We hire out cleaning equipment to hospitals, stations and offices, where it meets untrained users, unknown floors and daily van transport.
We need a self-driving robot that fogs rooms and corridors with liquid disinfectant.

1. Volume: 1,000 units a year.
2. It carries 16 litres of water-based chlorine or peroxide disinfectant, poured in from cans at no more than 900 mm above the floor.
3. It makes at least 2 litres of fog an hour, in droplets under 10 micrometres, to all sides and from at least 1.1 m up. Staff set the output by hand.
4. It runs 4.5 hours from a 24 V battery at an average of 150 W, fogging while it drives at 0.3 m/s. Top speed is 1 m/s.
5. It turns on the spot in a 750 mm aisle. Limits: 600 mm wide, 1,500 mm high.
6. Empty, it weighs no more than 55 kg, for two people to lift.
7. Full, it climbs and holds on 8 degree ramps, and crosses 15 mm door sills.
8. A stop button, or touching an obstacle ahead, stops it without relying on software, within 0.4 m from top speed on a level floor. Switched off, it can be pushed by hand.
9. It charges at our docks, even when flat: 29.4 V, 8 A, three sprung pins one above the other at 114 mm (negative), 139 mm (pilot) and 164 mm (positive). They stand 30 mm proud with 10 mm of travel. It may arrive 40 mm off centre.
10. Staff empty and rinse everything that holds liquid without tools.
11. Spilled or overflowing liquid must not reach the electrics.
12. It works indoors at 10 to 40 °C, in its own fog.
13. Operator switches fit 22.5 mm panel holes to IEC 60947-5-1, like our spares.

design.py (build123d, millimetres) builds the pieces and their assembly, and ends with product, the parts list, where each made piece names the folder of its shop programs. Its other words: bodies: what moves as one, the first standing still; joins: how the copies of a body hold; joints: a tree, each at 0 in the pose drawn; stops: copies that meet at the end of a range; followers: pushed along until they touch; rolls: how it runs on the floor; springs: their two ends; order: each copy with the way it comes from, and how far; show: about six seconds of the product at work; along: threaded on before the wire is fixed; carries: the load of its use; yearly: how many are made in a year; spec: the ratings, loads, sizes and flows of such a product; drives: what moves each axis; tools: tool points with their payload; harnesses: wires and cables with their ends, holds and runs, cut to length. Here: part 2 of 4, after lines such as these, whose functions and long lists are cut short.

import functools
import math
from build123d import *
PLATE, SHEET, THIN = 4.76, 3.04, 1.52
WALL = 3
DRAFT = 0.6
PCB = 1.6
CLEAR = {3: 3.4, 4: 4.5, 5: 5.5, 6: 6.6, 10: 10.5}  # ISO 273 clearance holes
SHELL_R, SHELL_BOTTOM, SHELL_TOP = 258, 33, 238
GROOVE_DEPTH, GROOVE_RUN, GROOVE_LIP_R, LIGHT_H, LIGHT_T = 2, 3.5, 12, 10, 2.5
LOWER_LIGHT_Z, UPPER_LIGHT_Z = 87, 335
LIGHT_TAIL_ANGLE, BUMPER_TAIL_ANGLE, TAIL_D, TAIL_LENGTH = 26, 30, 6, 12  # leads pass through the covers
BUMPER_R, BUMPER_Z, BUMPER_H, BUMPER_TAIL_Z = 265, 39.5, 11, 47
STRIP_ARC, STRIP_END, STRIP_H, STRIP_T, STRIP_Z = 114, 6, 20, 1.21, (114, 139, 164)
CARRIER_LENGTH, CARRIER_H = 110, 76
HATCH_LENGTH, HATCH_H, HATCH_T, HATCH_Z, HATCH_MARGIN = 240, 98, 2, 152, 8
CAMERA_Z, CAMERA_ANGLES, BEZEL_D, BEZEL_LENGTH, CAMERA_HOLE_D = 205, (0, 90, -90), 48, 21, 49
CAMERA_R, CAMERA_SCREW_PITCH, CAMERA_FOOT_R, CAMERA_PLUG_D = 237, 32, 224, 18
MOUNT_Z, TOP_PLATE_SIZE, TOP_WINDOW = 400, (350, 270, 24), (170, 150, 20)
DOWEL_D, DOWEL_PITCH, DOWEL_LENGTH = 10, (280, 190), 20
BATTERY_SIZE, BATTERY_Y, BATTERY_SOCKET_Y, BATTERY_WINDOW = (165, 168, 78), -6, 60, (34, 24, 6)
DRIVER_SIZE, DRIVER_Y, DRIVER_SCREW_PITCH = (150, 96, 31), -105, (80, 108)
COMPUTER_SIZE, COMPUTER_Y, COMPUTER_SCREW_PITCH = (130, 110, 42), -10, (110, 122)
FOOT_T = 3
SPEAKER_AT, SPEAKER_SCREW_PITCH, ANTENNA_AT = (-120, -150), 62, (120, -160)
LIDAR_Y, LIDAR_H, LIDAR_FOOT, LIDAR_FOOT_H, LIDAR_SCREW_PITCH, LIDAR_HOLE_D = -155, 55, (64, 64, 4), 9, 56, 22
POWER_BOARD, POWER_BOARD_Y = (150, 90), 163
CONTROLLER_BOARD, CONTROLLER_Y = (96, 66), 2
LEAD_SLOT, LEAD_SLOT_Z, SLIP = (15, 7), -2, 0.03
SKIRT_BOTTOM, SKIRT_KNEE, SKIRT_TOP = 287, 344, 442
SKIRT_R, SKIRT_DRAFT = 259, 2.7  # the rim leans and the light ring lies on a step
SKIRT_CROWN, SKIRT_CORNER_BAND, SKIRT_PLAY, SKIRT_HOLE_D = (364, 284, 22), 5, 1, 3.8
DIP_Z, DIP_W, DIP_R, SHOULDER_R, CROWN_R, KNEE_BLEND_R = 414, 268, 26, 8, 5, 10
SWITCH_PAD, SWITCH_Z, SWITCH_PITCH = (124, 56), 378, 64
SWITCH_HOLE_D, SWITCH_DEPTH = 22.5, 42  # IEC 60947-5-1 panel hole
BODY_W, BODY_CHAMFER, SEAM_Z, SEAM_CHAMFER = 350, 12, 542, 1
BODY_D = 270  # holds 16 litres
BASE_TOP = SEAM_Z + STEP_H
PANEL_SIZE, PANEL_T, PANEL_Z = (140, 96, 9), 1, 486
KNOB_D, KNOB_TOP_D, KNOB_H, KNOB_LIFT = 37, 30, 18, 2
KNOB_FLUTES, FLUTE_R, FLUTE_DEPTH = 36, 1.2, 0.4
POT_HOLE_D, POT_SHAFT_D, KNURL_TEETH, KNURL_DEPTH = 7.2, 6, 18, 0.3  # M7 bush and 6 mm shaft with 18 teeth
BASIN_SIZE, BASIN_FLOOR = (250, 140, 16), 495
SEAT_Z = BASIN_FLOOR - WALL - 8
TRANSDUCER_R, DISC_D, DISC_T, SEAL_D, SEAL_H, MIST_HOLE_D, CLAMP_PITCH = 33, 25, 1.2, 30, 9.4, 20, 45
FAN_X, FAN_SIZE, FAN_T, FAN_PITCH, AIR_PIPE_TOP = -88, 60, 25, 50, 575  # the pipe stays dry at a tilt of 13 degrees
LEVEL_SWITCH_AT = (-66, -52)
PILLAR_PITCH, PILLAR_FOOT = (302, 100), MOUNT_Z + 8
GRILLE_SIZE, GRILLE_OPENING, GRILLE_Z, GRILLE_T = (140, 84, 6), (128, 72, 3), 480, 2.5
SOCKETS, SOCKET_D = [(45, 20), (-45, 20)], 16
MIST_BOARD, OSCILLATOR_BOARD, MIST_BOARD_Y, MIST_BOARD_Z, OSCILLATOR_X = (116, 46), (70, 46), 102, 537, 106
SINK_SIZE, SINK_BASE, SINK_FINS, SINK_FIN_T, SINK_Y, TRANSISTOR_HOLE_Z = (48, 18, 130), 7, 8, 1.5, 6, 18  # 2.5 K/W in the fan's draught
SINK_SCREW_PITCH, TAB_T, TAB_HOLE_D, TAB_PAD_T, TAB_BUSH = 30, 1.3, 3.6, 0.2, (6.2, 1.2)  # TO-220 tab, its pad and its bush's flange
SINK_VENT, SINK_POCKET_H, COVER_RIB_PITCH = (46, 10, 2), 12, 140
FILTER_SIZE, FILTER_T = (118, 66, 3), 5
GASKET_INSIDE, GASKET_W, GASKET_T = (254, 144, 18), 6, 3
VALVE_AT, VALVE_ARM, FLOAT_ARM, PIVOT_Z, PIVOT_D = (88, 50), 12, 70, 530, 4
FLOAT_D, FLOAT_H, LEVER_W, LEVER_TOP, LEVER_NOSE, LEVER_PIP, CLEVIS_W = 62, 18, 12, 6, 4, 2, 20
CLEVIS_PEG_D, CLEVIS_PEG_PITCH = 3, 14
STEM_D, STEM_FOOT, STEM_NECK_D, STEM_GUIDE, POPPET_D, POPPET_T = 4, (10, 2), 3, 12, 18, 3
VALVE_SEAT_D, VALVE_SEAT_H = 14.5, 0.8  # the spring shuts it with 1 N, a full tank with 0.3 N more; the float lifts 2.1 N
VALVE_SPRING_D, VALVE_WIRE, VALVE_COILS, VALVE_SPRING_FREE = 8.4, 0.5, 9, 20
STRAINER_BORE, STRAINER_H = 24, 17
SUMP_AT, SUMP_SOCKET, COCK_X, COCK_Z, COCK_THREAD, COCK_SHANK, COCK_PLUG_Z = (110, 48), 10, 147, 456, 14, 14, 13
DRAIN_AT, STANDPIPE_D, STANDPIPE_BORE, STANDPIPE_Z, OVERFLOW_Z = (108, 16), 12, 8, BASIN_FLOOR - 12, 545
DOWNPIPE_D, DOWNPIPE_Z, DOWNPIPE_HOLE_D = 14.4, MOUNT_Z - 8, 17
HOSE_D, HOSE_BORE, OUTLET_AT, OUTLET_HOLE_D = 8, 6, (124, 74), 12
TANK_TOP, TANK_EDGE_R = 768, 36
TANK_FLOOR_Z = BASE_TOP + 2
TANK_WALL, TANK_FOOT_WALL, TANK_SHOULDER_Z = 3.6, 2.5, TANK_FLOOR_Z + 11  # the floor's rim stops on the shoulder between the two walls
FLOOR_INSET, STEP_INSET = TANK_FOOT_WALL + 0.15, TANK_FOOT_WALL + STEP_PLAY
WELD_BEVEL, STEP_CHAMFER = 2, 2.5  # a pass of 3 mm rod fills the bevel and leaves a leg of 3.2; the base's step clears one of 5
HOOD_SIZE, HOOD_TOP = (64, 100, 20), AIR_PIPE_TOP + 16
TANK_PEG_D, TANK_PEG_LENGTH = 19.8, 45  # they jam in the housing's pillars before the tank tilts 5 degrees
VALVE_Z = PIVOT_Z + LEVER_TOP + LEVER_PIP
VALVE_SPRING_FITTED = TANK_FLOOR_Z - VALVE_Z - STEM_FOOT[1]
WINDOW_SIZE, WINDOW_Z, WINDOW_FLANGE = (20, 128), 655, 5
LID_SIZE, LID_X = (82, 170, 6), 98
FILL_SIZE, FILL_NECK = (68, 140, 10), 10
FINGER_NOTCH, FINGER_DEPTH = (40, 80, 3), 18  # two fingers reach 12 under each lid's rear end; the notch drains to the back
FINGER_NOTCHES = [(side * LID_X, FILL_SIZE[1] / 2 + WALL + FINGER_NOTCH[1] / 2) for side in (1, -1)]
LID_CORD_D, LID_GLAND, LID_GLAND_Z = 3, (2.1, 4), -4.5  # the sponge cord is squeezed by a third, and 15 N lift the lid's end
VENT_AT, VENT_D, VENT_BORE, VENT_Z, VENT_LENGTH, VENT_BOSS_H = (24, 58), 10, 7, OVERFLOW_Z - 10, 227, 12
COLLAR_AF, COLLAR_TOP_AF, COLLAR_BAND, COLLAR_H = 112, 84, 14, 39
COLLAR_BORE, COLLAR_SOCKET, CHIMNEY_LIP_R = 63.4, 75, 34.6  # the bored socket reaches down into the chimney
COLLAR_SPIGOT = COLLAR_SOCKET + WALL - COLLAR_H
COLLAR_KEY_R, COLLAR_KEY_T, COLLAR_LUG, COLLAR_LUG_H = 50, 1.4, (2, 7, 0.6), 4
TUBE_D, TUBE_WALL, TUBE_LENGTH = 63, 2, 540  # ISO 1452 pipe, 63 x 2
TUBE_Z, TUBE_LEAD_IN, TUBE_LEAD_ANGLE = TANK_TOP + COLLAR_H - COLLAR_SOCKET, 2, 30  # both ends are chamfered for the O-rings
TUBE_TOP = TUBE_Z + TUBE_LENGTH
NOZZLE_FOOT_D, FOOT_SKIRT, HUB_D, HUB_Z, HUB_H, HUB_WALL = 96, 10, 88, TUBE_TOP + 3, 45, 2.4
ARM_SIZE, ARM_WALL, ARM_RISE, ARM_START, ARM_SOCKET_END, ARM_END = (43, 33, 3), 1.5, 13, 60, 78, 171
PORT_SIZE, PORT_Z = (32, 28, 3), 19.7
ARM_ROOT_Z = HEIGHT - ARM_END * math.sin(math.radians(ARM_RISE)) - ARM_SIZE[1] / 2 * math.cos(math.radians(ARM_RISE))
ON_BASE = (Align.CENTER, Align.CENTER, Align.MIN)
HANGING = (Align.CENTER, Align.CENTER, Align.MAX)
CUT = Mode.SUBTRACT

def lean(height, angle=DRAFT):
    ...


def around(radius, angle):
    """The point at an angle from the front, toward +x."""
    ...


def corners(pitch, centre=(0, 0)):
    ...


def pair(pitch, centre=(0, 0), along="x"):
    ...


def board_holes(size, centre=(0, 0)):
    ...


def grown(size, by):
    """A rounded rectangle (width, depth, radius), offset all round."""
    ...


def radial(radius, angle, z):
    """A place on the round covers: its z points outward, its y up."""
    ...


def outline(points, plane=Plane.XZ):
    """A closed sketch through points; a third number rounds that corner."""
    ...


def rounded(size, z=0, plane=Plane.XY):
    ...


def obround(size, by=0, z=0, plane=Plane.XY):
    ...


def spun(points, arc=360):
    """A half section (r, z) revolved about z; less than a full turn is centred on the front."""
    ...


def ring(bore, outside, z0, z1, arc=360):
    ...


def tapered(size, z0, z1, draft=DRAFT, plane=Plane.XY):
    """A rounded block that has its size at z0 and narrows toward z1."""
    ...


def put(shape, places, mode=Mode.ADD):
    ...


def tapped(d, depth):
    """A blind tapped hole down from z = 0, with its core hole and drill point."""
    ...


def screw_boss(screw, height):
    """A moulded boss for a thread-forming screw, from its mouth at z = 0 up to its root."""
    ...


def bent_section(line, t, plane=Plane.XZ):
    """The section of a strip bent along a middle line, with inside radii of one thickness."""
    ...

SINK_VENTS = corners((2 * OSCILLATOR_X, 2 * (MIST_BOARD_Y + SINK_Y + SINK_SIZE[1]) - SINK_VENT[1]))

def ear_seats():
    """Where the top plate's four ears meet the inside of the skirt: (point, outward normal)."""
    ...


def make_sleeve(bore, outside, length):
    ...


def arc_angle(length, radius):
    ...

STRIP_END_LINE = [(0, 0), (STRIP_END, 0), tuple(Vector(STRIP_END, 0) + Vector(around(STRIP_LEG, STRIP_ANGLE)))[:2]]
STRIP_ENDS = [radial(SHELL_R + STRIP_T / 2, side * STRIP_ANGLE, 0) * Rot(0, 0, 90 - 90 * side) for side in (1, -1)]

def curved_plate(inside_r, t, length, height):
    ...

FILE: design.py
def make_charging_strip():
    with BuildPart() as fold:
        extrude(bent_section(STRIP_END_LINE, STRIP_T), STRIP_H / 2, both=True)
    with BuildPart() as strip:
        add(curved_plate(SHELL_R, STRIP_T, STRIP_ARC, STRIP_H))
        put(fold.part, STRIP_ENDS)
        with Locations(radial(SHELL_R, 0, 0)):  # for a flush stud
            Hole(2)
    return strip.part


def make_contact_carrier():
    with BuildPart() as carrier:
        add(curved_plate(SHELL_R - WALL - HATCH_T, HATCH_T, CARRIER_LENGTH, CARRIER_H))
        with Locations(*[radial(SHELL_R, 0, z - STRIP_Z[1]) for z in STRIP_Z]):
            Hole(CLEAR[4] / 2)
    return carrier.part


def make_bumper():
    low, high = BUMPER_Z - BUMPER_H / 2, BUMPER_Z + BUMPER_H / 2
    with BuildPart() as bumper:
        add(spun([(SHELL_R, low), (BUMPER_R, low, 4.5), (BUMPER_R, high, 4.5), (SHELL_R, high)], 179))
        with Locations(radial(SHELL_R + 1, BUMPER_TAIL_ANGLE, BUMPER_TAIL_Z)):
            Cylinder(TAIL_D / 2, TAIL_LENGTH + 1, align=HANGING)
    return bumper.part


def make_lower_light():
    r = SHELL_R - GROOVE_DEPTH
    with BuildPart() as light:
        add(ring(2 * r, 2 * (r + LIGHT_T), -LIGHT_H / 2, LIGHT_H / 2, 179.8))
        with Locations(radial(SHELL_R, LIGHT_TAIL_ANGLE, 0)):
            Cylinder(TAIL_D / 2, TAIL_LENGTH, align=HANGING)
    return light.part


def make_bezel():
    r, h = BEZEL_D / 2, BEZEL_LENGTH
    with BuildPart() as bezel:
        revolve(outline([(r, 0), (r - 0.5, h, 2), (r - 6, h), (r - 7, h - 1), (12, h - 1), (7.2, h - 4), (7.1, h - 6), (12.5, h - 3),
                         (r - 6.5, h - 3), (r - 5.5, h - 2), (r - 2.5, h - 2), (r - 2, 0)]), Axis.Z)
        put(screw_boss(2.9, h - 1.5), pair(CAMERA_SCREW_PITCH))
    return bezel.part


def make_camera():
    lens = BEZEL_LENGTH - 2
    with BuildPart() as camera:
        Cylinder(BEZEL_D / 2 - 0.5, PCB, align=ON_BASE)
        Box(16, 16, 8, align=ON_BASE)
        add(spun([(0, 0), (7, 0), (7, lens), (5, lens), (4, lens - 1), (0, lens)]))
        Box(11, 5, 5, align=HANGING)
        with Locations(*pair(CAMERA_SCREW_PITCH)):
            Hole(1.6)
    return camera.part


# Skirt

def skirt_radius(z):
    """The rim's outside, below the step for the light ring."""
    return SKIRT_R - lean(z - SKIRT_BOTTOM, SKIRT_DRAFT)


KNEE_R = skirt_radius(SKIRT_KNEE) - GROOVE_DEPTH
REAR_SLOPE = math.degrees(math.atan2(SKIRT_TOP - SKIRT_KNEE, KNEE_R - SKIRT_CROWN[1] / 2))
SWITCH_FACE = Pos(0, KNEE_R - lean(SWITCH_Z - SKIRT_KNEE, 90 - REAR_SLOPE), SWITCH_Z) * Rot(-REAR_SLOPE, 0, 0) * Pos(0, 0, 2)
STOP_PLACE, KEY_PLACE = [SWITCH_FACE * Pos(p) for p in pair(SWITCH_PITCH)]
UPPER_TAIL_ANGLE = 180 + LIGHT_TAIL_ANGLE


def knee_section(radius, z):
    """A circle in eight arcs: one for each side and each corner of the crown."""
    marks = [45 + 90 * k + side * SKIRT_CORNER_BAND / 2 for k in range(4) for side in (-1, 1)]
    with BuildSketch(Plane.XY.offset(z)) as sketch:
        with BuildLine():
            for start, end in zip(marks, marks[1:] + [marks[0] + 360]):
                CenterArc((0, 0), radius, start, end - start)
        make_face()
    return sketch.sketch


@functools.cache
def skirt_body(inset=0, bottom=SKIRT_BOTTOM):
    """The skirt as a solid: a round rim that flows into the atomizer's rectangle."""
    step, knee, top = UPPER_LIGHT_Z - LIGHT_H / 2 - lean(inset, 17), SKIRT_KNEE - lean(inset, 20), SKIRT_TOP - inset
    flank = DIP_W / 2 - lean(SKIRT_TOP - DIP_Z, 20) + lean(inset, 35)
    dip = [(flank, DIP_Z - inset, DIP_R + inset), (DIP_W / 2 + lean(inset, 35), top, SHOULDER_R - inset), (SKIRT_R, top), (SKIRT_R, top + 10)]
    with BuildPart() as body:
        loft([knee_section(skirt_radius(step) - GROOVE_DEPTH - inset, step), knee_section(KNEE_R - inset, knee),
              rounded((*grown(SKIRT_CROWN, -lean(inset, 34))[:2], SKIRT_CROWN[2] - inset / 2), top + 0.5)], ruled=True)
        extrude(outline(dip + [(-p[0], *p[1:]) for p in dip[::-1]]), SKIRT_R, both=True, mode=CUT)
        crown = Shell(body.faces().filter_by(lambda f: f.bounding_box().min.Z > MOUNT_Z))
        fillet(crown.edges().filter_by(lambda e: abs((e % 0.5).X) > 0.01 or abs(e.center().X) > BODY_W / 2), CROWN_R - inset)
        fillet(body.edges().filter_by(lambda e: abs(e.center().Z - knee) < 0.01), KNEE_BLEND_R - inset)
        add(spun([(0, bottom), (skirt_radius(bottom) - inset, bottom), (skirt_radius(step - GROOVE_RUN) - inset, step - GROOVE_RUN, GROOVE_LIP_R - inset),
                  (skirt_radius(step) - GROOVE_DEPTH - inset, step), (0, step)]))
        with BuildPart():
            loft([obround(SWITCH_PAD, by - inset / 3, z - inset, Plane(SWITCH_FACE)) for by, z in ((0, 0), (15, -10))], ruled=True)
            fillet(faces().sort_by_distance(SWITCH_FACE.position)[0].edges(), KNEE_BLEND_R - inset)
    return body.part


def body_plan(z, inset=0):
    """Corners of the atomizer and tank at a height."""
    x, y = (size / 2 + lean(SEAM_Z - z) - inset for size in (BODY_W, BODY_D))
    c = BODY_CHAMFER - inset * (2 - math.sqrt(2))
    return [(x, y - c), (x - c, y), (c - x, y), (-x, y - c), (-x, c - y), (c - x, -y), (x - c, -y), (x, c - y)]


def skirt_opening():
    return outline([(*p, 5) for p in body_plan(MOUNT_Z, -SKIRT_PLAY)], Plane.XY.offset(MOUNT_Z))


def make_skirt():
    with BuildPart() as skirt:
        add(skirt_body())
        add(skirt_body(WALL), mode=CUT)
        extrude(skirt_opening(), SKIRT_TOP, mode=CUT)
        with Locations(STOP_PLACE, KEY_PLACE):
            Cylinder(SWITCH_HOLE_D / 2, 4 * WALL, mode=CUT)
        with Locations(*[Plane(p, z_dir=n) for p, n in ear_seats()]):
            Cylinder(SKIRT_HOLE_D / 2, 4 * WALL, mode=CUT)
        with Locations(radial(KNEE_R, UPPER_TAIL_ANGLE, UPPER_LIGHT_Z)):
            Cylinder((TAIL_D + 1) / 2, 4 * WALL, mode=CUT)
    return skirt.part


def make_upper_light():
    half = LIGHT_H / 2
    low, high = (skirt_radius(UPPER_LIGHT_Z + z) - GROOVE_DEPTH for z in (-half, half))
    with BuildPart() as light:
        add(spun([(low, -half), (SHELL_R, -half), (SHELL_R, half), (high, half)], 358))
        with Locations(radial(SHELL_R - 1, UPPER_TAIL_ANGLE, 0)):
            Cylinder(TAIL_D / 2, TAIL_LENGTH - 1, align=HANGING)
    return light.part


def make_switch_body():
    """Bezel, M22 barrel and contact block of a panel switch."""
    with BuildPart() as body:
        revolve(outline([(0, -14), (11, -14), (11, 0), (15, 0), (15, 4), (13, 6), (6.05, 6), (6.05, -8), (0, -8)]), Axis.Z)
        with Locations((0, 0, -14)):
            Box(16, 14, SWITCH_DEPTH - 14, align=HANGING)
    return body.part


def make_stop_mushroom():
    with BuildPart() as mushroom:
        revolve(outline([(0, -4), (6, -4), (6, 10), (19, 10), (19, 18, 4), (0, 21)]), Axis.Z)
    return mushroom.part


def make_key():
    with BuildPart() as key:
        add(spun([(0, -8), (6, -8), (6, 7), (0, 7)]))
        extrude(outline([(-4, 6), (4, 6), (4, 10), (10, 13, 2), (10, 28, 6), (-10, 28, 6), (-10, 13, 2), (-4, 10)], Plane.YZ), 1.2, both=True)
    return key.part


# Bought electrics of the chassis

def make_battery():
    with BuildPart() as battery:
        extrude(rounded((*BATTERY_SIZE[:2], 8)), BATTERY_SIZE[2])
        chamfer(battery.edges().filter_by(Plane.XY), 2)
        with Locations((0, BATTERY_SOCKET_Y - BATTERY_Y, BATTERY_SIZE[2])):
            Box(22, 12, 10, align=ON_BASE)
    return battery.part


SOCKET_SIZES = {"USB-A": (12.5, 5.1, 12), "XT30": (10.4, 5.4, 6), "XT60": (16, 8.4, 8), "MR30": (11.9, 5.7, 6), "JST XH 2": (7.5, 5.9, 5),
                "JST PH 5": (12, 4.7, 4.5), "JST PH 7": (16, 4.7, 4.5), "SMA": (8.2, 8.2, 4)}


def ports(size, z, table):
    """Sockets round a case, each from its plug."""
    return {name: (plug, radial(size[angle % 180 == 0] / 2, angle, z) * Pos(offset, 0)) for name, (plug, angle, offset) in table.items()}


DRIVER_PORTS = ports(DRIVER_SIZE, 15, {"supply": ("XT60", 180, -62), "bus": ("JST PH 5", 180, 40), "left phases": ("MR30", 90, -32),
                                       "left sensor": ("JST PH 7", 90, -12), "right phases": ("MR30", -90, 32), "right sensor": ("JST PH 7", -90, 12)})
COMPUTER_PORTS = ports(COMPUTER_SIZE, 25, {"supply": ("XT30", 0, -38), "controller": ("USB-A", 0, 30), "lidar": ("USB-A", 180, 0),
                                           "camera 1": ("USB-A", 180, -35), "camera 2": ("USB-A", 90, -26), "camera 3": ("USB-A", -90, 26),
                                           "speaker": ("JST XH 2", 180, 38), "antenna": ("SMA", 90, 35)})


def finned_case(size, screw, screw_pitch, fins, sockets):
    with BuildPart() as case:
        extrude(rounded((*size[:2], 3)), size[2])
        extrude(rounded((screw_pitch[0] + 12, screw_pitch[1] + 10, 3)), FOOT_T)
        with Locations(*pair(screw_pitch[1] + 12, along="y")):
            Box(screw_pitch[0] - 12, screw_pitch[1] + 12 - size[1], 2 * FOOT_T, mode=CUT)
        with Locations((0, 0, size[2])), GridLocations(7, 0, fins, 1):
            Box(4, size[1], 10, mode=CUT)
        with Locations(*corners(screw_pitch)):
            Hole(CLEAR[screw] / 2)
        for plug, place in sockets.values():
            with Locations(place):
                Box(*SOCKET_SIZES[plug], align=HANGING, mode=CUT)
                if plug == "XT60":
                    with Locations(*pair(7.2)):
                        Cylinder(1.75, SOCKET_SIZES[plug][2], align=HANGING)
    return case.part


def make_motor_driver():
    return finned_case(DRIVER_SIZE, 4, DRIVER_SCREW_PITCH, 9, DRIVER_PORTS)


def make_computer():
    return finned_case(COMPUTER_SIZE, 3, COMPUTER_SCREW_PITCH, 17, COMPUTER_PORTS)


def make_lidar():
    with BuildPart() as lidar:
        revolve(outline([(0, 0), (27, 0), (23, LIDAR_H - 10), (24, LIDAR_H - 10), (24, LIDAR_H, 2), (0, LIDAR_H)]), Axis.Z)
        extrude(rounded(LIDAR_FOOT), LIDAR_FOOT_H)
        with GridLocations(LIDAR_SCREW_PITCH, LIDAR_SCREW_PITCH, 2, 2):
            Hole(CLEAR[3] / 2)
    return lidar.part


def make_speaker():
    with BuildPart() as speaker:
        revolve(outline([(0, 0), (25, 0), (25, 24), (22, 24), (8, 18), (0, 20)]), Axis.Z)
        extrude(obround((SPEAKER_SCREW_PITCH + 12, 12)), FOOT_T)
        with Locations(*pair(SPEAKER_SCREW_PITCH)):
            Hole(CLEAR[3] / 2)
    return speaker.part


def make_antenna():
    with BuildPart() as antenna:
        revolve(outline([(0, 0), (15, 0), (15, 12), (5, 20), (4, 75, 3), (0, 75)]), Axis.Z)
    return antenna.part


def make_tie_mount():
    with BuildPart() as mount:
        extrude(rounded((16, 16, 2)), 1.5)
        Box(9, 6, 4.5, align=ON_BASE)
        with Locations((0, 0, 1.5)):
            Box(5, 6, 1.7, align=ON_BASE, mode=CUT)
    return mount.part


# Atomizer base

def casing(z0, z1, inset=0):
    with BuildPart() as body:
        loft([outline(body_plan(z, inset), Plane.XY.offset(z)) for z in (z0, z1)], ruled=True)
    return body.part


def upstand(z0, z1, inset, t):
    """A lip that follows the casing's inside, drafted on both faces."""
    with BuildPart() as lip:
        add(casing(z0, z1, inset))
        loft([outline(body_plan(z, inset + w), Plane.XY.offset(z)) for z, w in ((z0, t), (z1, t - 0.4))], ruled=True, mode=CUT)
    return lip.part


def on_wall(z, angle=0):
    """A place on the casing's front (or rear) wall, z outward."""
    return radial(BODY_D / 2 + lean(SEAM_Z - z), angle, z) * Rot(-DRAFT, 0, 0)


FLIP = Rot(180, 0, 0)
PANEL_PLACE, GRILLE_PLACE, WINDOW_PLACE = on_wall(PANEL_Z), on_wall(GRILLE_Z, 180), on_wall(WINDOW_Z)
COCK_PLACE = on_wall(COCK_Z, 180) * Pos(-COCK_X, 0)
COCK_PLUG = Pos(0, 0, COCK_PLUG_Z) * Rot(-90, 0, 0)
TRANSDUCERS = [Rot(0, 0, a) * Pos(0, -TRANSDUCER_R, SEAT_Z) for a in (135, 45, -135, -45)]
CLAMP_SCREWS = [place * Pos(p) for place in TRANSDUCERS for p in pair(CLAMP_PITCH)]
FAN_SCREWS = [Pos(*p, SEAT_Z) for p in corners((FAN_PITCH, FAN_PITCH), (FAN_X, 0))]
OSCILLATORS = [Pos(x, y, MIST_BOARD_Z) * Rot(0, 0, 180 * (y > 0)) * FLIP for x, y in corners((2 * OSCILLATOR_X, 2 * MIST_BOARD_Y))]
MIST_BOARD_PLACE = Pos(0, MIST_BOARD_Y, MIST_BOARD_Z) * FLIP
OSCILLATOR_HOLES = board_holes(OSCILLATOR_BOARD)[::3]
BOARD_BOSSES = ([place * Pos(p) for place in OSCILLATORS for p in OSCILLATOR_HOLES] + [MIST_BOARD_PLACE * Pos(p) for p in board_holes(MIST_BOARD)])
PIVOT = (VALVE_AT[0], VALVE_AT[1] - VALVE_ARM, PIVOT_Z)


def make_atomizer_housing():
    under_top, under_basin, neck = BASE_TOP - WALL, BASIN_FLOOR - WALL, PILLAR_FOOT + 11
    with BuildPart() as housing:
        add(casing(MOUNT_Z + WALL, SEAM_Z))
        chamfer(housing.edges().group_by(Axis.Z)[-1], SEAM_CHAMFER)
        add(casing(SEAM_Z, BASE_TOP, STEP_INSET))
        chamfer(housing.edges().group_by(Axis.Z)[-1], STEP_CHAMFER)
        add(casing(MOUNT_Z, SEAM_Z - WALL, WALL), mode=CUT)
        add(casing(SEAM_Z - WALL, under_top, STEP_INSET + WALL), mode=CUT)
        # basin
        add(tapered(grown(BASIN_SIZE, WALL), BASE_TOP, under_basin, 2))
        add(tapered(BASIN_SIZE, BASE_TOP, BASIN_FLOOR, 2), mode=CUT)
        put(spun([(0, BASIN_FLOOR), (CLEVIS_PEG_D / 2, BASIN_FLOOR), (CLEVIS_PEG_D / 2 - 0.2, BASIN_FLOOR + WALL), (0, BASIN_FLOOR + WALL)]),
            pair(CLEVIS_PEG_PITCH, PIVOT, "y"))
        # downpipe, with the standpipe's socket
        pipe, bore, socket = DOWNPIPE_D / 2, DOWNPIPE_D / 2 - WALL, STANDPIPE_D / 2 - 0.25
        put(spun([(0, DOWNPIPE_Z), (pipe, DOWNPIPE_Z, 1), (pipe + lean(under_basin - DOWNPIPE_Z), under_basin), (0, under_basin)]), [DRAIN_AT])
        put(spun([(0, DOWNPIPE_Z), (bore, DOWNPIPE_Z), (bore + lean(STANDPIPE_Z - DOWNPIPE_Z), STANDPIPE_Z), (socket - 0.1, STANDPIPE_Z),
                  (socket, BASIN_FLOOR - 1), (socket + 0.6, BASIN_FLOOR), (0, BASIN_FLOOR)]), [DRAIN_AT], CUT)
        # the drain hose is cemented into a socket under the basin
        hose, mouth = HOSE_D / 2, under_basin - SUMP_SOCKET
        put(spun([(hose + 0.15, mouth), (hose + 2, mouth), (hose + 2.2, under_basin), (hose + 0.05, under_basin)]), [SUMP_AT])
        with Locations((*SUMP_AT, under_basin)):
            Cone(HOSE_BORE / 2, HOSE_BORE / 2 - 0.1, WALL, align=ON_BASE, mode=CUT)
        with Locations(COCK_PLACE):
            Cylinder(COCK_THREAD / 2 + 0.15, 3 * WALL, mode=CUT)
        # air duct, ending above the liquid, with the fan's seat below it
        put(spun([(0, SEAT_Z), (29.3, SEAT_Z), (29.6, BASIN_FLOOR), (28.7, AIR_PIPE_TOP), (0, AIR_PIPE_TOP)]), [(FAN_X, 0)])
        put(spun([(0, SEAT_Z), (27.2, SEAT_Z), (26.2, AIR_PIPE_TOP), (0, AIR_PIPE_TOP)]), [(FAN_X, 0)], CUT)
        put(screw_boss(3.5, under_basin - SEAT_Z), FAN_SCREWS)
        # transducer seats
        seat, depth = SEAL_D / 2 + 0.5, under_basin - SEAT_Z
        put(spun([(seat, 0), (seat + 1.8, 0), (seat + 2, depth), (SEAL_D / 2 + 0.05, depth)]), TRANSDUCERS)
        with Locations(*TRANSDUCERS):
            Cone(MIST_HOLE_D / 2 + 0.3, MIST_HOLE_D / 2, depth + WALL, align=ON_BASE, mode=CUT)
        put(screw_boss(2.9, depth), CLAMP_SCREWS)
        put(screw_boss(2.9, under_top - MIST_BOARD_Z), [place * FLIP for place in BOARD_BOSSES])
        # hollow pillars for the bottom cover and the tank's pegs
        put(spun([(0, PILLAR_FOOT), (4, PILLAR_FOOT), (4.2, neck), (9, neck), (13, under_top), (0, under_top)]), corners(PILLAR_PITCH))
        put(spun([(0, neck + WALL), (6.5, neck + WALL), (10.5, BASE_TOP), (0, BASE_TOP)]), corners(PILLAR_PITCH), CUT)
        put(spun([(0, PILLAR_FOOT), (1.42, PILLAR_FOOT), (1.3, neck), (0, neck)]), corners(PILLAR_PITCH), CUT)
        with Locations((*LEVEL_SWITCH_AT, under_basin)):
            Cone(4.2, 4.1, WALL, align=ON_BASE, mode=CUT)
        with Locations(PANEL_PLACE):
            Cylinder(POT_HOLE_D / 2, 3 * WALL, mode=CUT)
        add(tapered(grown(GRILLE_OPENING, lean(WALL + 1, 2)), 1, -WALL - 1, 2, Plane(GRILLE_PLACE)), mode=CUT)
    return housing.part


def make_bottom_cover():
    top, tip, r = MOUNT_Z + WALL, MOUNT_Z - DOWEL_LENGTH, DOWEL_D / 2
    with BuildPart() as cover:
        add(casing(MOUNT_Z, top))
        add(upstand(top, top + 6, WALL + 0.3, 2.2))
        rib = [(-1, top), (1, top), (0.8, top + 5), (-0.8, top + 5)]
        for offset, _ in pair(COVER_RIB_PITCH):
            extrude(outline([(x + offset, z) for x, z in rib]), BODY_D / 2 - WALL, both=True)
            extrude(outline([(y + offset, z) for y, z in rib], Plane.YZ), BODY_W / 2 - WALL, both=True)
        put(spun([(0, tip), (r - 1.2, tip), (r - lean(DOWEL_LENGTH), tip + 2), (r, MOUNT_Z), (0, MOUNT_Z)]), corners(DOWEL_PITCH))
        put(spun([(0, tip + 2.5), (r - 2.7, tip + 2.5), (r - 2.4, top), (0, top)]), corners(DOWEL_PITCH), CUT)
        put(spun([(0, top), (7.5, top), (7, PILLAR_FOOT), (0, PILLAR_FOOT)]), corners(PILLAR_PITCH))
        put(spun([(0, MOUNT_Z), (4.8, MOUNT_Z), (4.5, PILLAR_FOOT - WALL), (2, PILLAR_FOOT - WALL), (1.9, PILLAR_FOOT), (0, PILLAR_FOOT)]),
            corners(PILLAR_PITCH), CUT)
        with Locations(*[(*p, MOUNT_Z) for p in SOCKETS]):
            Cone(SOCKET_D / 2 + 0.1, SOCKET_D / 2 + 0.2, WALL, align=ON_BASE, mode=CUT)
        with Locations((*DRAIN_AT, MOUNT_Z)):
            Cone(DOWNPIPE_HOLE_D / 2, DOWNPIPE_HOLE_D / 2 + 0.3, WALL, align=ON_BASE, mode=CUT)
        # a pocket steadies the foot of each heat sink, and the fan draws air from the vent in it up along the fins
        pocket, feet = (SINK_SIZE[0] + 0.8, SINK_SIZE[1] + 0.8, 0.6), corners((2 * OSCILLATOR_X, 2 * (MIST_BOARD_Y + SINK_Y) + SINK_SIZE[1]))
        put(tapered(grown(pocket, 2.2), top, top + SINK_POCKET_H), feet)
        put(tapered(pocket, top, top + SINK_POCKET_H, -3), feet, CUT)
        put(tapered(SINK_VENT, top, MOUNT_Z, 2), SINK_VENTS, CUT)
    return cover.part


GRILLE_CLIP_W, GRILLE_CLIP_T, GRILLE_BARB, GRILLE_BAR = 12, 1.3, 0.7, 42


def make_air_grille():
    """Its face is at z = GRILLE_T; two clips catch behind the housing's wall."""
    edge = GRILLE_OPENING[0] / 2
    clip = [(edge - GRILLE_CLIP_T - 0.2, 0), (edge - 0.1, 0), (edge, -WALL), (edge + GRILLE_BARB, -WALL), (edge + GRILLE_BARB - 0.05, -WALL - 0.6),
            (edge - 0.2, -WALL - 3), (edge - GRILLE_CLIP_T, -WALL - 3)]
    with BuildPart() as grille:
        add(tapered(GRILLE_SIZE, 0, GRILLE_T, 5))
        with GridLocations(39, 6, 3, 11):
            add(tapered((35, 3.2, 1), GRILLE_T, 0, 3), mode=CUT)
        put(tapered((100, 1.6, 0.6), 0, -WALL, 2), pair(GRILLE_OPENING[1] - 1.7, along="y"))
        for x in (edge + 0.9, edge - GRILLE_CLIP_T - 1.2):  # each clip stands on a springy bar between two slots
            put(tapered((2, GRILLE_BAR, 0.6), 0, GRILLE_T, -1.5), pair(2 * x), CUT)
        for side in (1, -1):
            extrude(outline([(side * x, z) for x, z in clip]), GRILLE_CLIP_W / 2, both=True)
    return grille.part


def make_air_filter():
    """Open-cell foam that takes the fog out of the fan's air; it comes off with the grille."""
    with BuildPart() as pad:
        extrude(rounded(FILTER_SIZE), FILTER_T)
    return pad.part


def make_control_panel():
    with BuildPart() as panel:
        extrude(rounded(PANEL_SIZE), PANEL_T)
        Hole(POT_HOLE_D / 2)
    return panel.part


def knurl(d, z):
    return outline([around(d / 2 - KNURL_DEPTH * (k % 2), k * 180 / KNURL_TEETH) for k in range(2 * KNURL_TEETH)], Plane.XY.offset(z))


def make_knob():
    r, top = KNOB_D / 2, KNOB_TOP_D / 2
    with BuildPart() as knob:
        revolve(outline([(r, 0), (top, KNOB_H, 2.5), (0, KNOB_H), (0, 7), (4.8, 7), (5, KNOB_H - 2.2), (top - 1.7, KNOB_H - 2.2), (r - 2.1, 0)]), Axis.Z)
        with Locations((0, 0, KNOB_H / 2)), PolarLocations((r + top) / 2 + FLUTE_R - FLUTE_DEPTH, KNOB_FLUTES, 180 / KNOB_FLUTES):
            Cylinder(FLUTE_R, KNOB_H + 4, rotation=(0, -math.degrees(math.atan2(r - top, KNOB_H)), 0), mode=CUT)
        loft([knurl(POT_SHAFT_D + 0.14, 7), knurl(POT_SHAFT_D - 0.08, KNOB_H - 2.2)], ruled=True, mode=CUT)
        put(tapered((10, 1.4, 0.6), KNOB_H, KNOB_H - 0.5, 10), [(7, 0)], CUT)  # pointer
    return knob.part

def make_potentiometer():
    with BuildPart() as pot:
        revolve(outline([(0, -13), (8.5, -13), (8.5, -WALL), (3.5, -WALL), (3.5, 5), (3.03, 5), (3.03, -8), (0, -8)]), Axis.Z)
        with Locations((0, -11, -WALL - 1)):
            Box(14, 10, 7, align=HANGING)
    return pot.part


def make_potentiometer_shaft():
    with BuildPart() as shaft:
        with Locations((0, 0, -8)):
            Cylinder(POT_SHAFT_D / 2, 15, align=ON_BASE)
        extrude(knurl(POT_SHAFT_D, 7), KNOB_LIFT + KNOB_H - 9.2)
        with Locations((0, 0, 8)):
            Box(1, POT_SHAFT_D + 1, KNOB_H, align=ON_BASE, mode=CUT)
    return shaft.part


def make_transducer():
    with BuildPart() as disc:
        Cylinder(DISC_D / 2, DISC_T)
    return disc.part


def make_transducer_seal():
    r, lip, half = SEAL_D / 2, MIST_HOLE_D / 2 + 1, SEAL_H / 2
    with BuildPart() as seal:
        revolve(outline([(lip, -half, 0.5), (r, -half, 0.5), (r, half, 0.5), (lip, half, 0.5)]), Axis.Z)
        Cylinder(DISC_D / 2, DISC_T, mode=CUT)
    return seal.part


def make_transducer_clamp():
    tip, waist = CLAMP_PITCH / 2 + 9, SEAL_D / 2 + 5
    with BuildPart() as clamp:
        extrude(outline([(tip, 0, 4.5), (0, waist, 14), (-tip, 0, 4.5), (0, -waist, 14)], Plane.XY), THIN)
        Hole(7)
        with Locations(*pair(CLAMP_PITCH)):
            Hole(CLEAR[3] / 2)
    return clamp.part


def sink_section():
    width, depth = SINK_SIZE[:2]
    pitch = (width - SINK_FIN_T) / (SINK_FINS - 1)
    gaps = [(width / 2 - SINK_FIN_T - k * pitch, width / 2 - (k + 1) * pitch) for k in range(SINK_FINS - 1)]
    comb = [p for a, b in gaps for p in ((a, depth), (a, SINK_BASE), (b, SINK_BASE), (b, depth))]
    return [(-width / 2, 0), (width / 2, 0), (width / 2, depth), *comb, (-width / 2, depth)]


SINK_TAP_DEPTH, SINK_SCREWS = 8, pair(SINK_SCREW_PITCH, (0, SINK_BASE / 2))
SINK_BOARD_HOLES = [(x, SINK_Y + y) for x, y in SINK_SCREWS]


def make_heat_sink():
    with BuildPart() as sink:
        extrude(outline(sink_section(), Plane.XY), SINK_SIZE[2])
        put(tapped(3, SINK_TAP_DEPTH), [Pos(p) * FLIP for p in SINK_SCREWS], CUT)
        with Locations(radial(0, 0, TRANSISTOR_HOLE_Z)):
            Hole(1.5)
    return sink.part


def make_power_transistor():
    """TO-220, upright, its tab on y = 0."""
    with BuildPart() as transistor:
        extrude(outline([(0, 5), (0, 21), (-TAB_T, 21), (-TAB_T, 14), (-4.5, 14), (-4.5, 5)], Plane.YZ), 5, both=True)
        with Locations((0, -3.15)), GridLocations(2.54, 0, 3, 1):
            Box(1.3, 0.5, 5, align=ON_BASE)
        with Locations(radial(0, 0, TRANSISTOR_HOLE_Z)):
            Hole(TAB_HOLE_D / 2)
    return transistor.part


def make_thermal_pad():
    with BuildPart() as pad:
        with Locations((0, -5)):
            Box(13, 19, TAB_PAD_T, align=ON_BASE)
        Hole(TAB_HOLE_D / 2)
    return pad.part


def make_insulating_bush():
    """Keeps the screw's head and shank off the transistor's live tab."""
    with BuildPart() as bush:
        Cylinder(TAB_BUSH[0] / 2, TAB_BUSH[1], align=ON_BASE)
        Cylinder(TAB_HOLE_D / 2 - SLIP, TAB_T, align=HANGING)
        Hole(1.5 + SLIP)
    return bush.part


def bare_board(size, holes):
    with BuildPart() as board:
        Box(*size, PCB, align=ON_BASE)
        with Locations(*holes):
            Hole(1.6)
    return board.part


def make_power_board():
    return bare_board(POWER_BOARD, board_holes(POWER_BOARD))


def make_controller_board():
    return bare_board(CONTROLLER_BOARD, board_holes(CONTROLLER_BOARD))


def make_mist_board():
    return bare_board(MIST_BOARD, board_holes(MIST_BOARD))


def make_oscillator_board():
    return bare_board(OSCILLATOR_BOARD, OSCILLATOR_HOLES + SINK_BOARD_HOLES)


def make_fan_frame():
    with BuildPart() as frame:
        extrude(rounded((FAN_SIZE, FAN_SIZE, 4)), FAN_T)
        Hole(FAN_SIZE / 2 - 2)
        Box(FAN_SIZE - 2, 4, 3, align=ON_BASE)
        Box(4, FAN_SIZE - 2, 3, align=ON_BASE)
        add(spun([(0, 0), (13, 0), (13, 3), (4, 3), (4, 18), (0, 18)]))
        with GridLocations(FAN_PITCH, FAN_PITCH, 2, 2):
            Hole(2)
    return frame.part


def make_fan_rotor():
    with BuildPart() as rotor:
        with Locations((0, 0, 13)), PolarLocations(18.5, 7):
            Box(15, 17, 1, rotation=(50, 0, 0))
        add(spun([(4.05, 3.5), (13.5, 3.5), (13.5, 23, 2), (0, 23), (0, 18), (4.05, 18)]))
    return rotor.part


def make_level_switch():
    with BuildPart() as switch:
        revolve(outline([(0, -12), (4, -12), (4, 0), (8, 0), (8, 5), (3.5, 5), (3.5, 18), (9.5, 18, 2), (9.5, 36, 2), (3.5, 36), (3.5, 38),
                         (6, 38), (6, 40), (0, 40)]), Axis.Z)
    return switch.part


def make_panel_socket():
    with BuildPart() as socket:
        revolve(outline([(0, -12), (6, -12), (6, -3), (10, -3), (10, 0), (SOCKET_D / 2, 0), (SOCKET_D / 2, 10), (0, 10)]), Axis.Z)
    return socket.part


def make_basin_gasket():
    with BuildPart() as gasket:
        extrude(rounded(grown(GASKET_INSIDE, GASKET_W)), GASKET_T)
        extrude(rounded(GASKET_INSIDE), GASKET_T, mode=CUT)
    return gasket.part


def make_standpipe():
    """Its mouth is the overflow."""
    return make_sleeve(STANDPIPE_BORE, STANDPIPE_D, OVERFLOW_Z - STANDPIPE_Z)


def make_drain_tap():
    """Its flange bears on the wall at z = 0; a hose to the bucket is pushed on its tail."""
    r, bore = COCK_THREAD / 2, HOSE_BORE / 2
    with BuildPart() as tap:
        revolve(outline([(bore, -COCK_SHANK), (r, -COCK_SHANK), (r, 0), (10, 0), (10, 3), (8, 3), (8, 22, 2), (4, 22), (4, 30), (4.6, 30),
                         (3.7, 36), (bore, 36)]), Axis.Z)
        with Locations(COCK_PLUG):
            Cylinder(7, 20)
            with Locations((0, 0, -6)):
                Cylinder(5.03, 16, align=ON_BASE, mode=CUT)
    return tap.part


def make_tap_handle():
    """With its plug, shut."""
    with BuildPart() as handle:
        revolve(outline([(0, -6), (5, -6), (5, 10.2), (7, 10.2), (7, 13), (0, 13)]), Axis.Z)
        extrude(obround((22, 5), z=13), 9)
        with Locations(Plane.YZ):
            Hole(HOSE_BORE / 2)
    return handle.part


def duckbill_body(inset=0):
    r, lips, tip = DOWNPIPE_D / 2 + 1 - inset, 1.5 - inset, inset - 11
    with BuildPart() as body:
        extrude(outline([(lips, tip), (r + 1, 0), (r + 1, 6), (-r - 1, 6), (-r - 1, 0), (-lips, tip)]), r + 1, both=True)
        Cylinder(r, 30, mode=Mode.INTERSECT)
    return body.part


def make_duckbill():
    """Pushed over the downpipe's tip at z = 0: 30 mm of liquid open it, the fan's pressure doesn't."""
    with BuildPart() as valve:
        add(duckbill_body())
        add(duckbill_body(1.2), mode=CUT)
    return valve.part


# Liquid control valve: the sinking float lifts the tank's poppet

def make_float_lever():
    r, bottom = FLOAT_D / 2, LEVER_TOP - FLOAT_H
    near, far = VALVE_ARM + LEVER_NOSE, r - FLOAT_ARM - 2
    with BuildPart() as lever:
        put(tapered((LEVER_W, near - far, 1), LEVER_TOP, LEVER_TOP - WALL), [(0, (near + far) / 2)])
        put(tapered((WALL, 12, 1), LEVER_TOP, -5), pair(LEVER_W - WALL + 0.4))
        put(spun([(0, bottom), (r - 0.5, bottom, 4), (r, LEVER_TOP), (r - WALL, LEVER_TOP), (r - WALL - 0.5, bottom + WALL, 1), (0, bottom + WALL)]),
            [(0, -FLOAT_ARM)])
        with Locations((0, VALVE_ARM, LEVER_TOP)):
            Sphere(LEVER_PIP)
        with Locations(Plane.YZ):
            Hole(PIVOT_D / 2 + 0.1)
    return lever.part


def make_float_cap():
    r, lip = FLOAT_D / 2, FLOAT_D / 2 - WALL - 0.1
    with BuildPart() as cap:
        revolve(outline([(0, 0), (lip - 2, 0), (lip - 1.8, -2), (lip - 0.2, -2), (lip, 0), (r, 0), (r - 0.2, WALL, 1), (0, WALL)]), Axis.Z)
    return cap.part


def make_float_clevis():
    height = PIVOT_Z - BASIN_FLOOR
    with BuildPart() as clevis:
        add(tapered((CLEVIS_W + 8, 22, 3), 0, WALL, 2))
        put(tapered((3.8, 14, 1), WALL, height + 6), pair(CLEVIS_W - 4.2))
        with Locations(Pos(0, 0, height) * Rot(0, 90, 0)):
            Hole(PIVOT_D / 2)
        with Locations(*pair(CLEVIS_PEG_PITCH, along="y")):
            Hole(CLEVIS_PEG_D / 2 + 0.1)
    return clevis.part


def make_float_pin():
    with BuildPart() as pin:
        Cylinder(PIVOT_D / 2, CLEVIS_W, align=ON_BASE)
        chamfer(pin.edges().filter_by(GeomType.CIRCLE), 0.3)
        extrude(knurl(PIVOT_D + 0.1, 0.4), 2.6)  # the crests of 4.1 sink into the clevis
    return pin.part


STEM_NECK_Z = TANK_FLOOR_Z + WALL + VALVE_SEAT_H - VALVE_Z - 0.04  # so far the seat sinks into the soft disc
STEM_TIP_Z = STEM_NECK_Z + POPPET_T + 3


def make_valve_stem():
    with BuildPart() as stem:
        revolve(outline([(0, 0), (STEM_FOOT[0] / 2, 0), (STEM_FOOT[0] / 2, STEM_FOOT[1]), (STEM_D / 2, STEM_FOOT[1]),
                         (STEM_D / 2, STEM_TIP_Z - 1.5), (STEM_D / 2 - 0.8, STEM_TIP_Z), (0, STEM_TIP_Z)]), Axis.Z)
        add(ring(STEM_NECK_D, STEM_D + 1, STEM_NECK_Z, STEM_NECK_Z + POPPET_T), mode=CUT)
    return stem.part


def make_valve_seal():
    return make_sleeve(STEM_NECK_D, POPPET_D, POPPET_T)


def make_valve_spring():
    return make_sleeve(VALVE_SPRING_D - 2 * VALVE_WIRE, VALVE_SPRING_D, VALVE_SPRING_FITTED)


def make_strainer():
    r = STRAINER_BORE / 2
    with BuildPart() as strainer:
        revolve(outline([(r, 0), (r + 1, 0), (r + 1, STRAINER_H, 1), (0, STRAINER_H), (0, STRAINER_H - 1), (r, STRAINER_H - 1)]), Axis.Z)
        with Locations((0, 0, STRAINER_H - 2)), PolarLocations(r, 6):  # the mesh lies in these windows
            Box(6, 8, STRAINER_H - 7, align=HANGING, mode=CUT)
    return strainer.part


# Tank, tube and nozzle

CHIMNEY = [(48, TANK_FLOOR_Z), (44, TANK_FLOOR_Z + 35), (CHIMNEY_LIP_R + 4, TANK_FLOOR_Z + 65), (CHIMNEY_LIP_R + 2, TANK_TOP - WALL)]
CHIMNEY_TOP_R = CHIMNEY[-1][0] + WALL


def tank_body(inset=0):
    with BuildPart() as body:
        with BuildSketch(Plane.XY.offset(SEAM_Z)):
            Rectangle(BODY_W - 2 * inset, BODY_D - 2 * inset)
        extrude(amount=TANK_TOP - SEAM_Z - min(inset, WALL), taper=DRAFT)
        fillet(body.edges().group_by(Axis.Z)[-1].filter_by(lambda e: abs(e.center().X) < 1), TANK_EDGE_R - inset)
        faces = body.faces().sort_by(Axis.X)
        chamfer([e for side in (faces[0], faces[-1]) for e in side.edges() if e.center().Z > SEAM_Z + 1], BODY_CHAMFER - inset * (2 - math.sqrt(2)))
    return body.part


def make_tank_shell():
    ledge = TANK_TOP - WALL
    with BuildPart() as notch_walls:
        put(tapered(grown(FINGER_NOTCH, WALL), TANK_TOP, ledge - FINGER_DEPTH, 2), FINGER_NOTCHES)
        add(tank_body(1), mode=Mode.INTERSECT)
    with BuildPart() as tank:
        add(tank_body())
        add(tank_body(TANK_WALL), mode=CUT)
        add(casing(SEAM_Z, TANK_SHOULDER_Z, TANK_FOOT_WALL), mode=CUT)
        put(tapered(grown(LID_SIZE, WALL), ledge + 1, ledge - WALL, 2), pair(2 * LID_X))
        add(notch_walls.part)
        put(tapered(grown(LID_SIZE, 0.4), TANK_TOP, ledge, 2), pair(2 * LID_X), CUT)
        put(tapered(FINGER_NOTCH, TANK_TOP, TANK_TOP - FINGER_DEPTH, 2), FINGER_NOTCHES, CUT)
        put(tapered(grown(FILL_SIZE, 2.4), ledge, ledge - FILL_NECK, 2), pair(2 * LID_X))
        put(tapered(FILL_SIZE, ledge, ledge - FILL_NECK), pair(2 * LID_X), CUT)
        put(tapered(grown(FILL_SIZE, 1), ledge, ledge - 2, 30), pair(2 * LID_X), CUT)
        with Locations((0, 0, ledge)):  # centres the chimney
            Cone(CHIMNEY_TOP_R + 0.1, CHIMNEY_TOP_R + 0.05, WALL, align=ON_BASE, mode=CUT)
        put(tapered(COLLAR_LUG, TANK_TOP, TANK_TOP + COLLAR_LUG_H, 3), corners((COLLAR_KEY_T + 0.3 + COLLAR_LUG[0], 2 * COLLAR_KEY_R)))
        loft([obround(WINDOW_SIZE, lean(z, 3), z, Plane(WINDOW_PLACE)) for z in (-TANK_WALL - 1, 1)], ruled=True, mode=CUT)
    return tank.part


def make_level_window():
    with BuildPart() as window:
        loft([obround(WINDOW_SIZE, by, z) for by, z in ((WINDOW_FLANGE - 0.1, -TANK_WALL - 2), (WINDOW_FLANGE, -TANK_WALL))], ruled=True)
        loft([obround(WINDOW_SIZE, by, z) for by, z in ((-0.23, -TANK_WALL), (-0.3, 0))], ruled=True)
        loft([obround(WINDOW_SIZE, by, z) for by, z in ((-2.2, -TANK_WALL - 2), (-2.4, -2))], ruled=True, mode=CUT)
    return window.part


GUSSET_H, GUSSETS = 30, [(0, 160), (45, 150), (90, 120), (120, 130), (155, 100)]  # angle, reach


def gusset(reach):
    """Carries the liquid's weight from the chimney out over the rib that the tank stands on."""
    with BuildPart() as web:
        for z, start, end, t in ((0, 49, reach, 2.4), (GUSSET_H, 46, 60, 1.6)):
            with BuildSketch(Plane.XY.offset(TANK_FLOOR_Z + WALL + z)), Locations(((start + end) / 2, 0)):
                Rectangle(end - start, t)
        loft(ruled=True)
    return web.part


def make_tank_floor():
    top = TANK_FLOOR_Z + WALL
    with BuildPart() as floor:
        add(casing(TANK_FLOOR_Z, top, FLOOR_INSET))
        chamfer(floor.edges().group_by(Axis.Z)[0], WELD_BEVEL)
        add(upstand(top, TANK_SHOULDER_Z, FLOOR_INSET, 2.6))
        add(tapered(grown(GASKET_INSIDE, GASKET_W + 5), TANK_FLOOR_Z, BASE_TOP, 3))  # stands on the base and limits the gasket's squeeze
        add(tapered(grown(GASKET_INSIDE, GASKET_W + 3), TANK_FLOOR_Z, BASE_TOP, -3), mode=CUT)
        # the chimney's chamfer leads it into the roof and takes the weld; its lip takes the collar's barbs
        add(spun([(0, TANK_FLOOR_Z), *[(r + WALL, z) for r, z in CHIMNEY], (CHIMNEY_TOP_R, TANK_TOP - 1.5), (CHIMNEY_TOP_R - 1.5, TANK_TOP), (0, TANK_TOP)]))
        add(spun([(0, TANK_FLOOR_Z), *CHIMNEY, (CHIMNEY_LIP_R, TANK_TOP - WALL), (CHIMNEY_LIP_R, TANK_TOP), (0, TANK_TOP)]), mode=CUT)
        peg, tip = TANK_PEG_D / 2, TANK_FLOOR_Z - TANK_PEG_LENGTH  # lifted off, the tank stands on its pegs with the valve clear
        slim = peg - lean(TANK_PEG_LENGTH, 1.8)
        put(spun([(slim - 2, TANK_FLOOR_Z), (peg, TANK_FLOOR_Z), (slim, tip + 2), (slim - 0.6, tip), (slim - 1.55, tip)]), corners(PILLAR_PITCH))
        for angle, reach in GUSSETS:
            put(gusset(reach), [Rot(0, 0, a) for a in sorted({angle, -angle})])
        put(tapered(grown(HOOD_SIZE, WALL), TANK_FLOOR_Z, HOOD_TOP + WALL, 2), [(FAN_X, 0)])  # turns the fan's air down onto the liquid
        put(tapered(HOOD_SIZE, TANK_FLOOR_Z, HOOD_TOP, 2), [(FAN_X, 0)], CUT)
        with Locations((*VENT_AT, top + VENT_BOSS_H)):
            Cone(VENT_D / 2 + 2.3, VENT_D / 2 + 2, VENT_BOSS_H, align=HANGING)
            Cone(VENT_D / 2 + 0.2, VENT_D / 2 + 0.05, VENT_BOSS_H + WALL, align=HANGING, mode=CUT)
        with Locations((*VALVE_AT, top)):  # the poppet's guide, its seat, the strainer's ring, and four ports that pass less than the overflow does
            Cone(3.4, 3.6, STEM_GUIDE, align=HANGING)
            Cone(STEM_D / 2 + 0.22, STEM_D / 2 + 0.1, STEM_GUIDE, align=HANGING, mode=CUT)
            add(spun([(VALVE_SEAT_D / 2 + r, z) for r, z in ((-0.7, 0), (0.7, 0), (0.25, VALVE_SEAT_H), (-0.25, VALVE_SEAT_H))]))
            add(spun([(STRAINER_BORE / 2 + r, z) for r, z in ((-1.4, 0), (0.25, 0), (0.22, WALL - 0.5), (-0.2, WALL), (-1.3, WALL))]))
            with PolarLocations(5.1, 4):
                Cone(1.25, 1.15, WALL, align=HANGING, mode=CUT)
    return floor.part


def make_vent_pipe():
    return make_sleeve(VENT_BORE, VENT_D, VENT_LENGTH)


def make_tank_lid():
    lip, (depth, width) = grown(FILL_SIZE, -0.45), LID_GLAND
    with BuildPart() as groove:
        extrude(rounded(FILL_SIZE, LID_GLAND_Z), width / 2, both=True)
        extrude(rounded(grown(FILL_SIZE, -depth), LID_GLAND_Z), width / 2, both=True, mode=CUT)
    with BuildPart() as lid:
        add(tapered(LID_SIZE, 0, WALL, 2))
        add(tapered(lip, 0, 1 - FILL_NECK))
        add(tapered(grown(lip, -3.4), 0, 1 - FILL_NECK, -1), mode=CUT)
        add(groove.part, mode=CUT)
    return lid.part


def make_lid_seal():
    middle = grown(FILL_SIZE, LID_CORD_D / 2 - LID_GLAND[0])
    with BuildPart() as seal:
        with BuildSketch(Plane.XZ), Locations((middle[0] / 2, 0)):
            Circle(LID_CORD_D / 2)
        sweep(path=rounded(middle).wire())
    return seal.part


def collar_body(inset=0):
    rows = [(COLLAR_AF, 0), (COLLAR_AF - 1, COLLAR_BAND - inset / 4), (COLLAR_TOP_AF + 0.8 * inset, COLLAR_H - inset)]
    with BuildPart() as body:
        for across, z in rows:
            with BuildSketch(Plane.XY.offset(z)) as plan:
                RegularPolygon(across / 2 - inset, 6, major_radius=False, rotation=30)
                fillet(plan.vertices(), 0.33 * across - inset)
        loft(ruled=True)
    return body.part


SOCKET_ROOT_R = TUBE_D / 2 + 0.16  # the nozzle's push-fit socket for the 63 mm tube
COLLAR_BORE_LINE = [(COLLAR_BORE / 2 + 0.8, COLLAR_H), (COLLAR_BORE / 2, COLLAR_H - 1.5), (COLLAR_BORE / 2, COLLAR_H - COLLAR_SOCKET),
                    (COLLAR_BORE / 2 - 1.6, COLLAR_H - COLLAR_SOCKET)]
COLLAR_NECK_D, COLLAR_NECK_H, COLLAR_BARB = 2 * CHIMNEY_LIP_R - 0.2, WALL + 0.2, 0.8
CATCH_W, CATCH_LENGTH, CATCH_SLOT, CATCH_TIP_GAP, CATCH_ANGLES = 22, 20, 3, 2, (90, -90)  # the collar's two snap tongues
CORD_D, GLAND_D, GLAND_W, COLLAR_GLANDS, FOOT_GLAND = 2, TUBE_D + 3.2, 2.5, (6, 32), -8  # O-rings squeezed by a fifth


def gland(z):
    return ring(TUBE_D, GLAND_D, z - GLAND_W / 2, z + GLAND_W / 2)


def make_tube_seal():
    with BuildPart() as seal:
        Torus((TUBE_D + CORD_D) / 2, CORD_D / 2)
    return seal.part


def catch_slot():
    """Frees a tongue of the collar's spigot at its top and sides."""
    edge, root = CATCH_W / 2, -COLLAR_NECK_H - CATCH_LENGTH
    half = [(edge, -COLLAR_NECK_H, 0.5), (edge, root, 1.3), (edge + CATCH_SLOT, root, 1.3), (edge + CATCH_SLOT, CATCH_TIP_GAP - COLLAR_NECK_H, 2)]
    with BuildPart() as slot:
        extrude(outline(half + [(-p[0], *p[1:]) for p in half[::-1]], Plane.XZ.offset(CHIMNEY_LIP_R + 1)), -10, taper=DRAFT)
    return slot.part


def collar_coring():
    stop, cored = COLLAR_H - COLLAR_SOCKET, COLLAR_BORE / 2 - 0.15
    return spun([(0, -COLLAR_SPIGOT), (TUBE_D / 2 - 2.4, -COLLAR_SPIGOT), (TUBE_D / 2 - 2.2, stop), (cored - lean(COLLAR_SOCKET, 1), stop),
                 (cored, COLLAR_H), (0, COLLAR_H)])


def collar_moulding():
    """Its two tongues snap under the chimney's lip, and the tube then locks them."""
    r, tip = CHIMNEY_LIP_R, -COLLAR_NECK_H
    barb = [(r - 0.6, tip - 6), (r + COLLAR_BARB, tip - 0.8), (r + COLLAR_BARB, tip + 1), (r - 0.6, tip + 1)]
    catches = [Rot(0, 0, a) for a in CATCH_ANGLES]
    with BuildPart() as keys:  # two ribs stand between lugs on the roof
        half, root = COLLAR_KEY_T / 2, COLLAR_KEY_T / 2 + lean(COLLAR_H)
        extrude(outline([(-half, 0), (half, 0), (root, COLLAR_H), (-root, COLLAR_H)]), COLLAR_AF, both=True)
        Cone(COLLAR_KEY_R - 4, COLLAR_KEY_R - 5, COLLAR_H, align=ON_BASE, mode=CUT)
        add(collar_body(1), mode=Mode.INTERSECT)
    with BuildPart() as collar:
        add(collar_body())
        add(collar_body(2.5), mode=CUT)
        add(keys.part)
        add(spun([(0, -COLLAR_SPIGOT), (r - 0.75, -COLLAR_SPIGOT), (r - 0.25, -WALL), (r + COLLAR_BARB, -WALL),
                  (r + COLLAR_BARB + 0.6, COLLAR_H - 1), (0, COLLAR_H - 1)]))
        put(spun(barb, arc_angle(CATCH_W + CATCH_SLOT, r)), catches)
        put(catch_slot(), catches, CUT)
        add(collar_coring(), mode=CUT)
    return collar.part


def make_collar():
    with BuildPart() as collar:
        add(collar_moulding())
        add(spun([(0, COLLAR_H), *COLLAR_BORE_LINE, (0, COLLAR_H - COLLAR_SOCKET)]), mode=CUT)
        add([gland(z) for z in COLLAR_GLANDS], mode=CUT)
        add(ring(COLLAR_NECK_D, COLLAR_NECK_D + 4, -COLLAR_NECK_H, 0), mode=CUT)
    return collar.part


def make_mist_tube():
    r, run, depth = TUBE_D / 2, TUBE_LEAD_IN, lean(TUBE_LEAD_IN, TUBE_LEAD_ANGLE)
    with BuildPart() as tube:
        revolve(outline([(r - TUBE_WALL, 0), (r - depth, 0), (r, run), (r, TUBE_LENGTH - run), (r - depth, TUBE_LENGTH), (r - TUBE_WALL, TUBE_LENGTH)]), Axis.Z)
    return tube.part


def foot_moulding():
    """Sits on the tube's end at z = 0; its top drains inward."""
    r, rim, spigot, seat = TUBE_D / 2, NOZZLE_FOOT_D / 2, HUB_D / 2 - HUB_WALL - 0.1, HUB_Z - TUBE_TOP
    with BuildPart() as foot:
        revolve(outline([(r - 2.2, 0), (SOCKET_ROOT_R, 0), (SOCKET_ROOT_R + lean(13), -13), (r + 0.9, -14), (r + 3.2, -14), (r + 3.4, 0.5),
                         (rim - 2.6, 0.5), (rim - 2.2, -FOOT_SKIRT), (rim, -FOOT_SKIRT), (rim - 0.3, seat, 2), (spigot, seat), (spigot - 0.2, seat + 1.2),
                         (spigot - 1.5, seat + 1.2), (spigot - 3, seat), (r - 2, 2)]), Axis.Z)
    return foot.part


def make_nozzle_foot():
    with BuildPart() as foot:
        add(foot_moulding())
        add(gland(FOOT_GLAND), mode=CUT)
    return foot.part


# Each arm's z runs outward along it, from the hub's axis
ARMS = [Rot(0, 0, 90 * k) * Pos(0, 0, ARM_ROOT_Z - HUB_Z) * Rot(90 - ARM_RISE, 0, 0) for k in range(4)]


def hub_body(inset=0):
    r, h = HUB_D / 2 - inset, HUB_H - inset
    return spun([(0, 0), (r, 0), (r - lean(h, 1), h, 4 - inset), (0, h)])


def hub_ports():
    with BuildPart() as port:
        loft([rounded((PORT_SIZE[0] + 2 * lean(z, 22), PORT_SIZE[1] + 2 * lean(z, 1), PORT_SIZE[2]), z) for z in (0, 50)], ruled=True)
    return [radial(30, 90 * k, PORT_Z) * port.part for k in range(4)]


def make_nozzle_hub():
    with BuildPart() as hub:
        add(hub_body())
        add(hub_body(HUB_WALL), mode=CUT)
        add(hub_ports(), mode=CUT)
    return hub.part


def make_nozzle_socket():
    """Its saddle is cemented over a port of the hub."""
    with BuildPart() as socket:
        add(tapered(grown(ARM_SIZE, 1.9), ARM_SOCKET_END, 36))
        put(hub_body(), [ARMS[0].inverse()], CUT)
        add(tapered(grown(ARM_SIZE, -1), ARM_START, 25), mode=CUT)
        add(tapered(grown(ARM_SIZE, 0.05), ARM_START, ARM_SOCKET_END, -DRAFT), mode=CUT)
    return socket.part


def make_nozzle_arm():
    with BuildPart() as arm:
        extrude(rounded(ARM_SIZE), ARM_END - ARM_START)
        extrude(rounded(grown(ARM_SIZE, -ARM_WALL)), ARM_END - ARM_START, mode=CUT)
    return arm.part


# Standard fasteners

def make_screw(d, length, head_d, head_h, key=None, dome=0.45):
    """A screw with a hexagon socket for that key, or else a cross recess."""
    with BuildPart() as screw:
        revolve(outline([(0, -length), (0.38 * d, -length), (d / 2, 0.12 * d - length), (d / 2, 0), (head_d / 2, 0),
                         (head_d / 2, head_h, dome * head_h), (0, head_h)]), Axis.Z)
        with BuildSketch(Plane.XY.offset(head_h)):
            if key:
                RegularPolygon(key / 2, 6, major_radius=False)
            else:
                Rectangle(d, d / 4)
                Rectangle(d / 4, d)
        extrude(amount=-0.55 * head_h, mode=CUT)
    return screw.part


def make_button_screw(d, length):
    head_d, key = {3: (5.7, 2), 4: (7.6, 2.5), 5: (9.5, 3), 6: (10.5, 4)}[d]
    return make_screw(d, length, head_d, 0.55 * d, key, 0.85)


def make_tapping_screw(d, length):
    return make_screw(d, length, 1.9 * d, 0.83 * d)


def make_nut(d, across, height):
    with BuildPart() as nut:
        with BuildSketch():
            RegularPolygon(across / 2, 6, major_radius=False)
        extrude(amount=height)
        Hole(d / 2)
    return nut.part


def make_lock_nut(d, across, height, overall):
    with BuildPart() as nut:
        add(make_nut(d, across, height))
        add(spun([(d / 2, height), (0.47 * across, height), (0.4 * across, overall), (d / 2, overall)]))
    return nut.part


def make_stud(d, length):
    with BuildPart() as stud:
        Cylinder(d / 2, length, align=ON_BASE)
    return stud.part
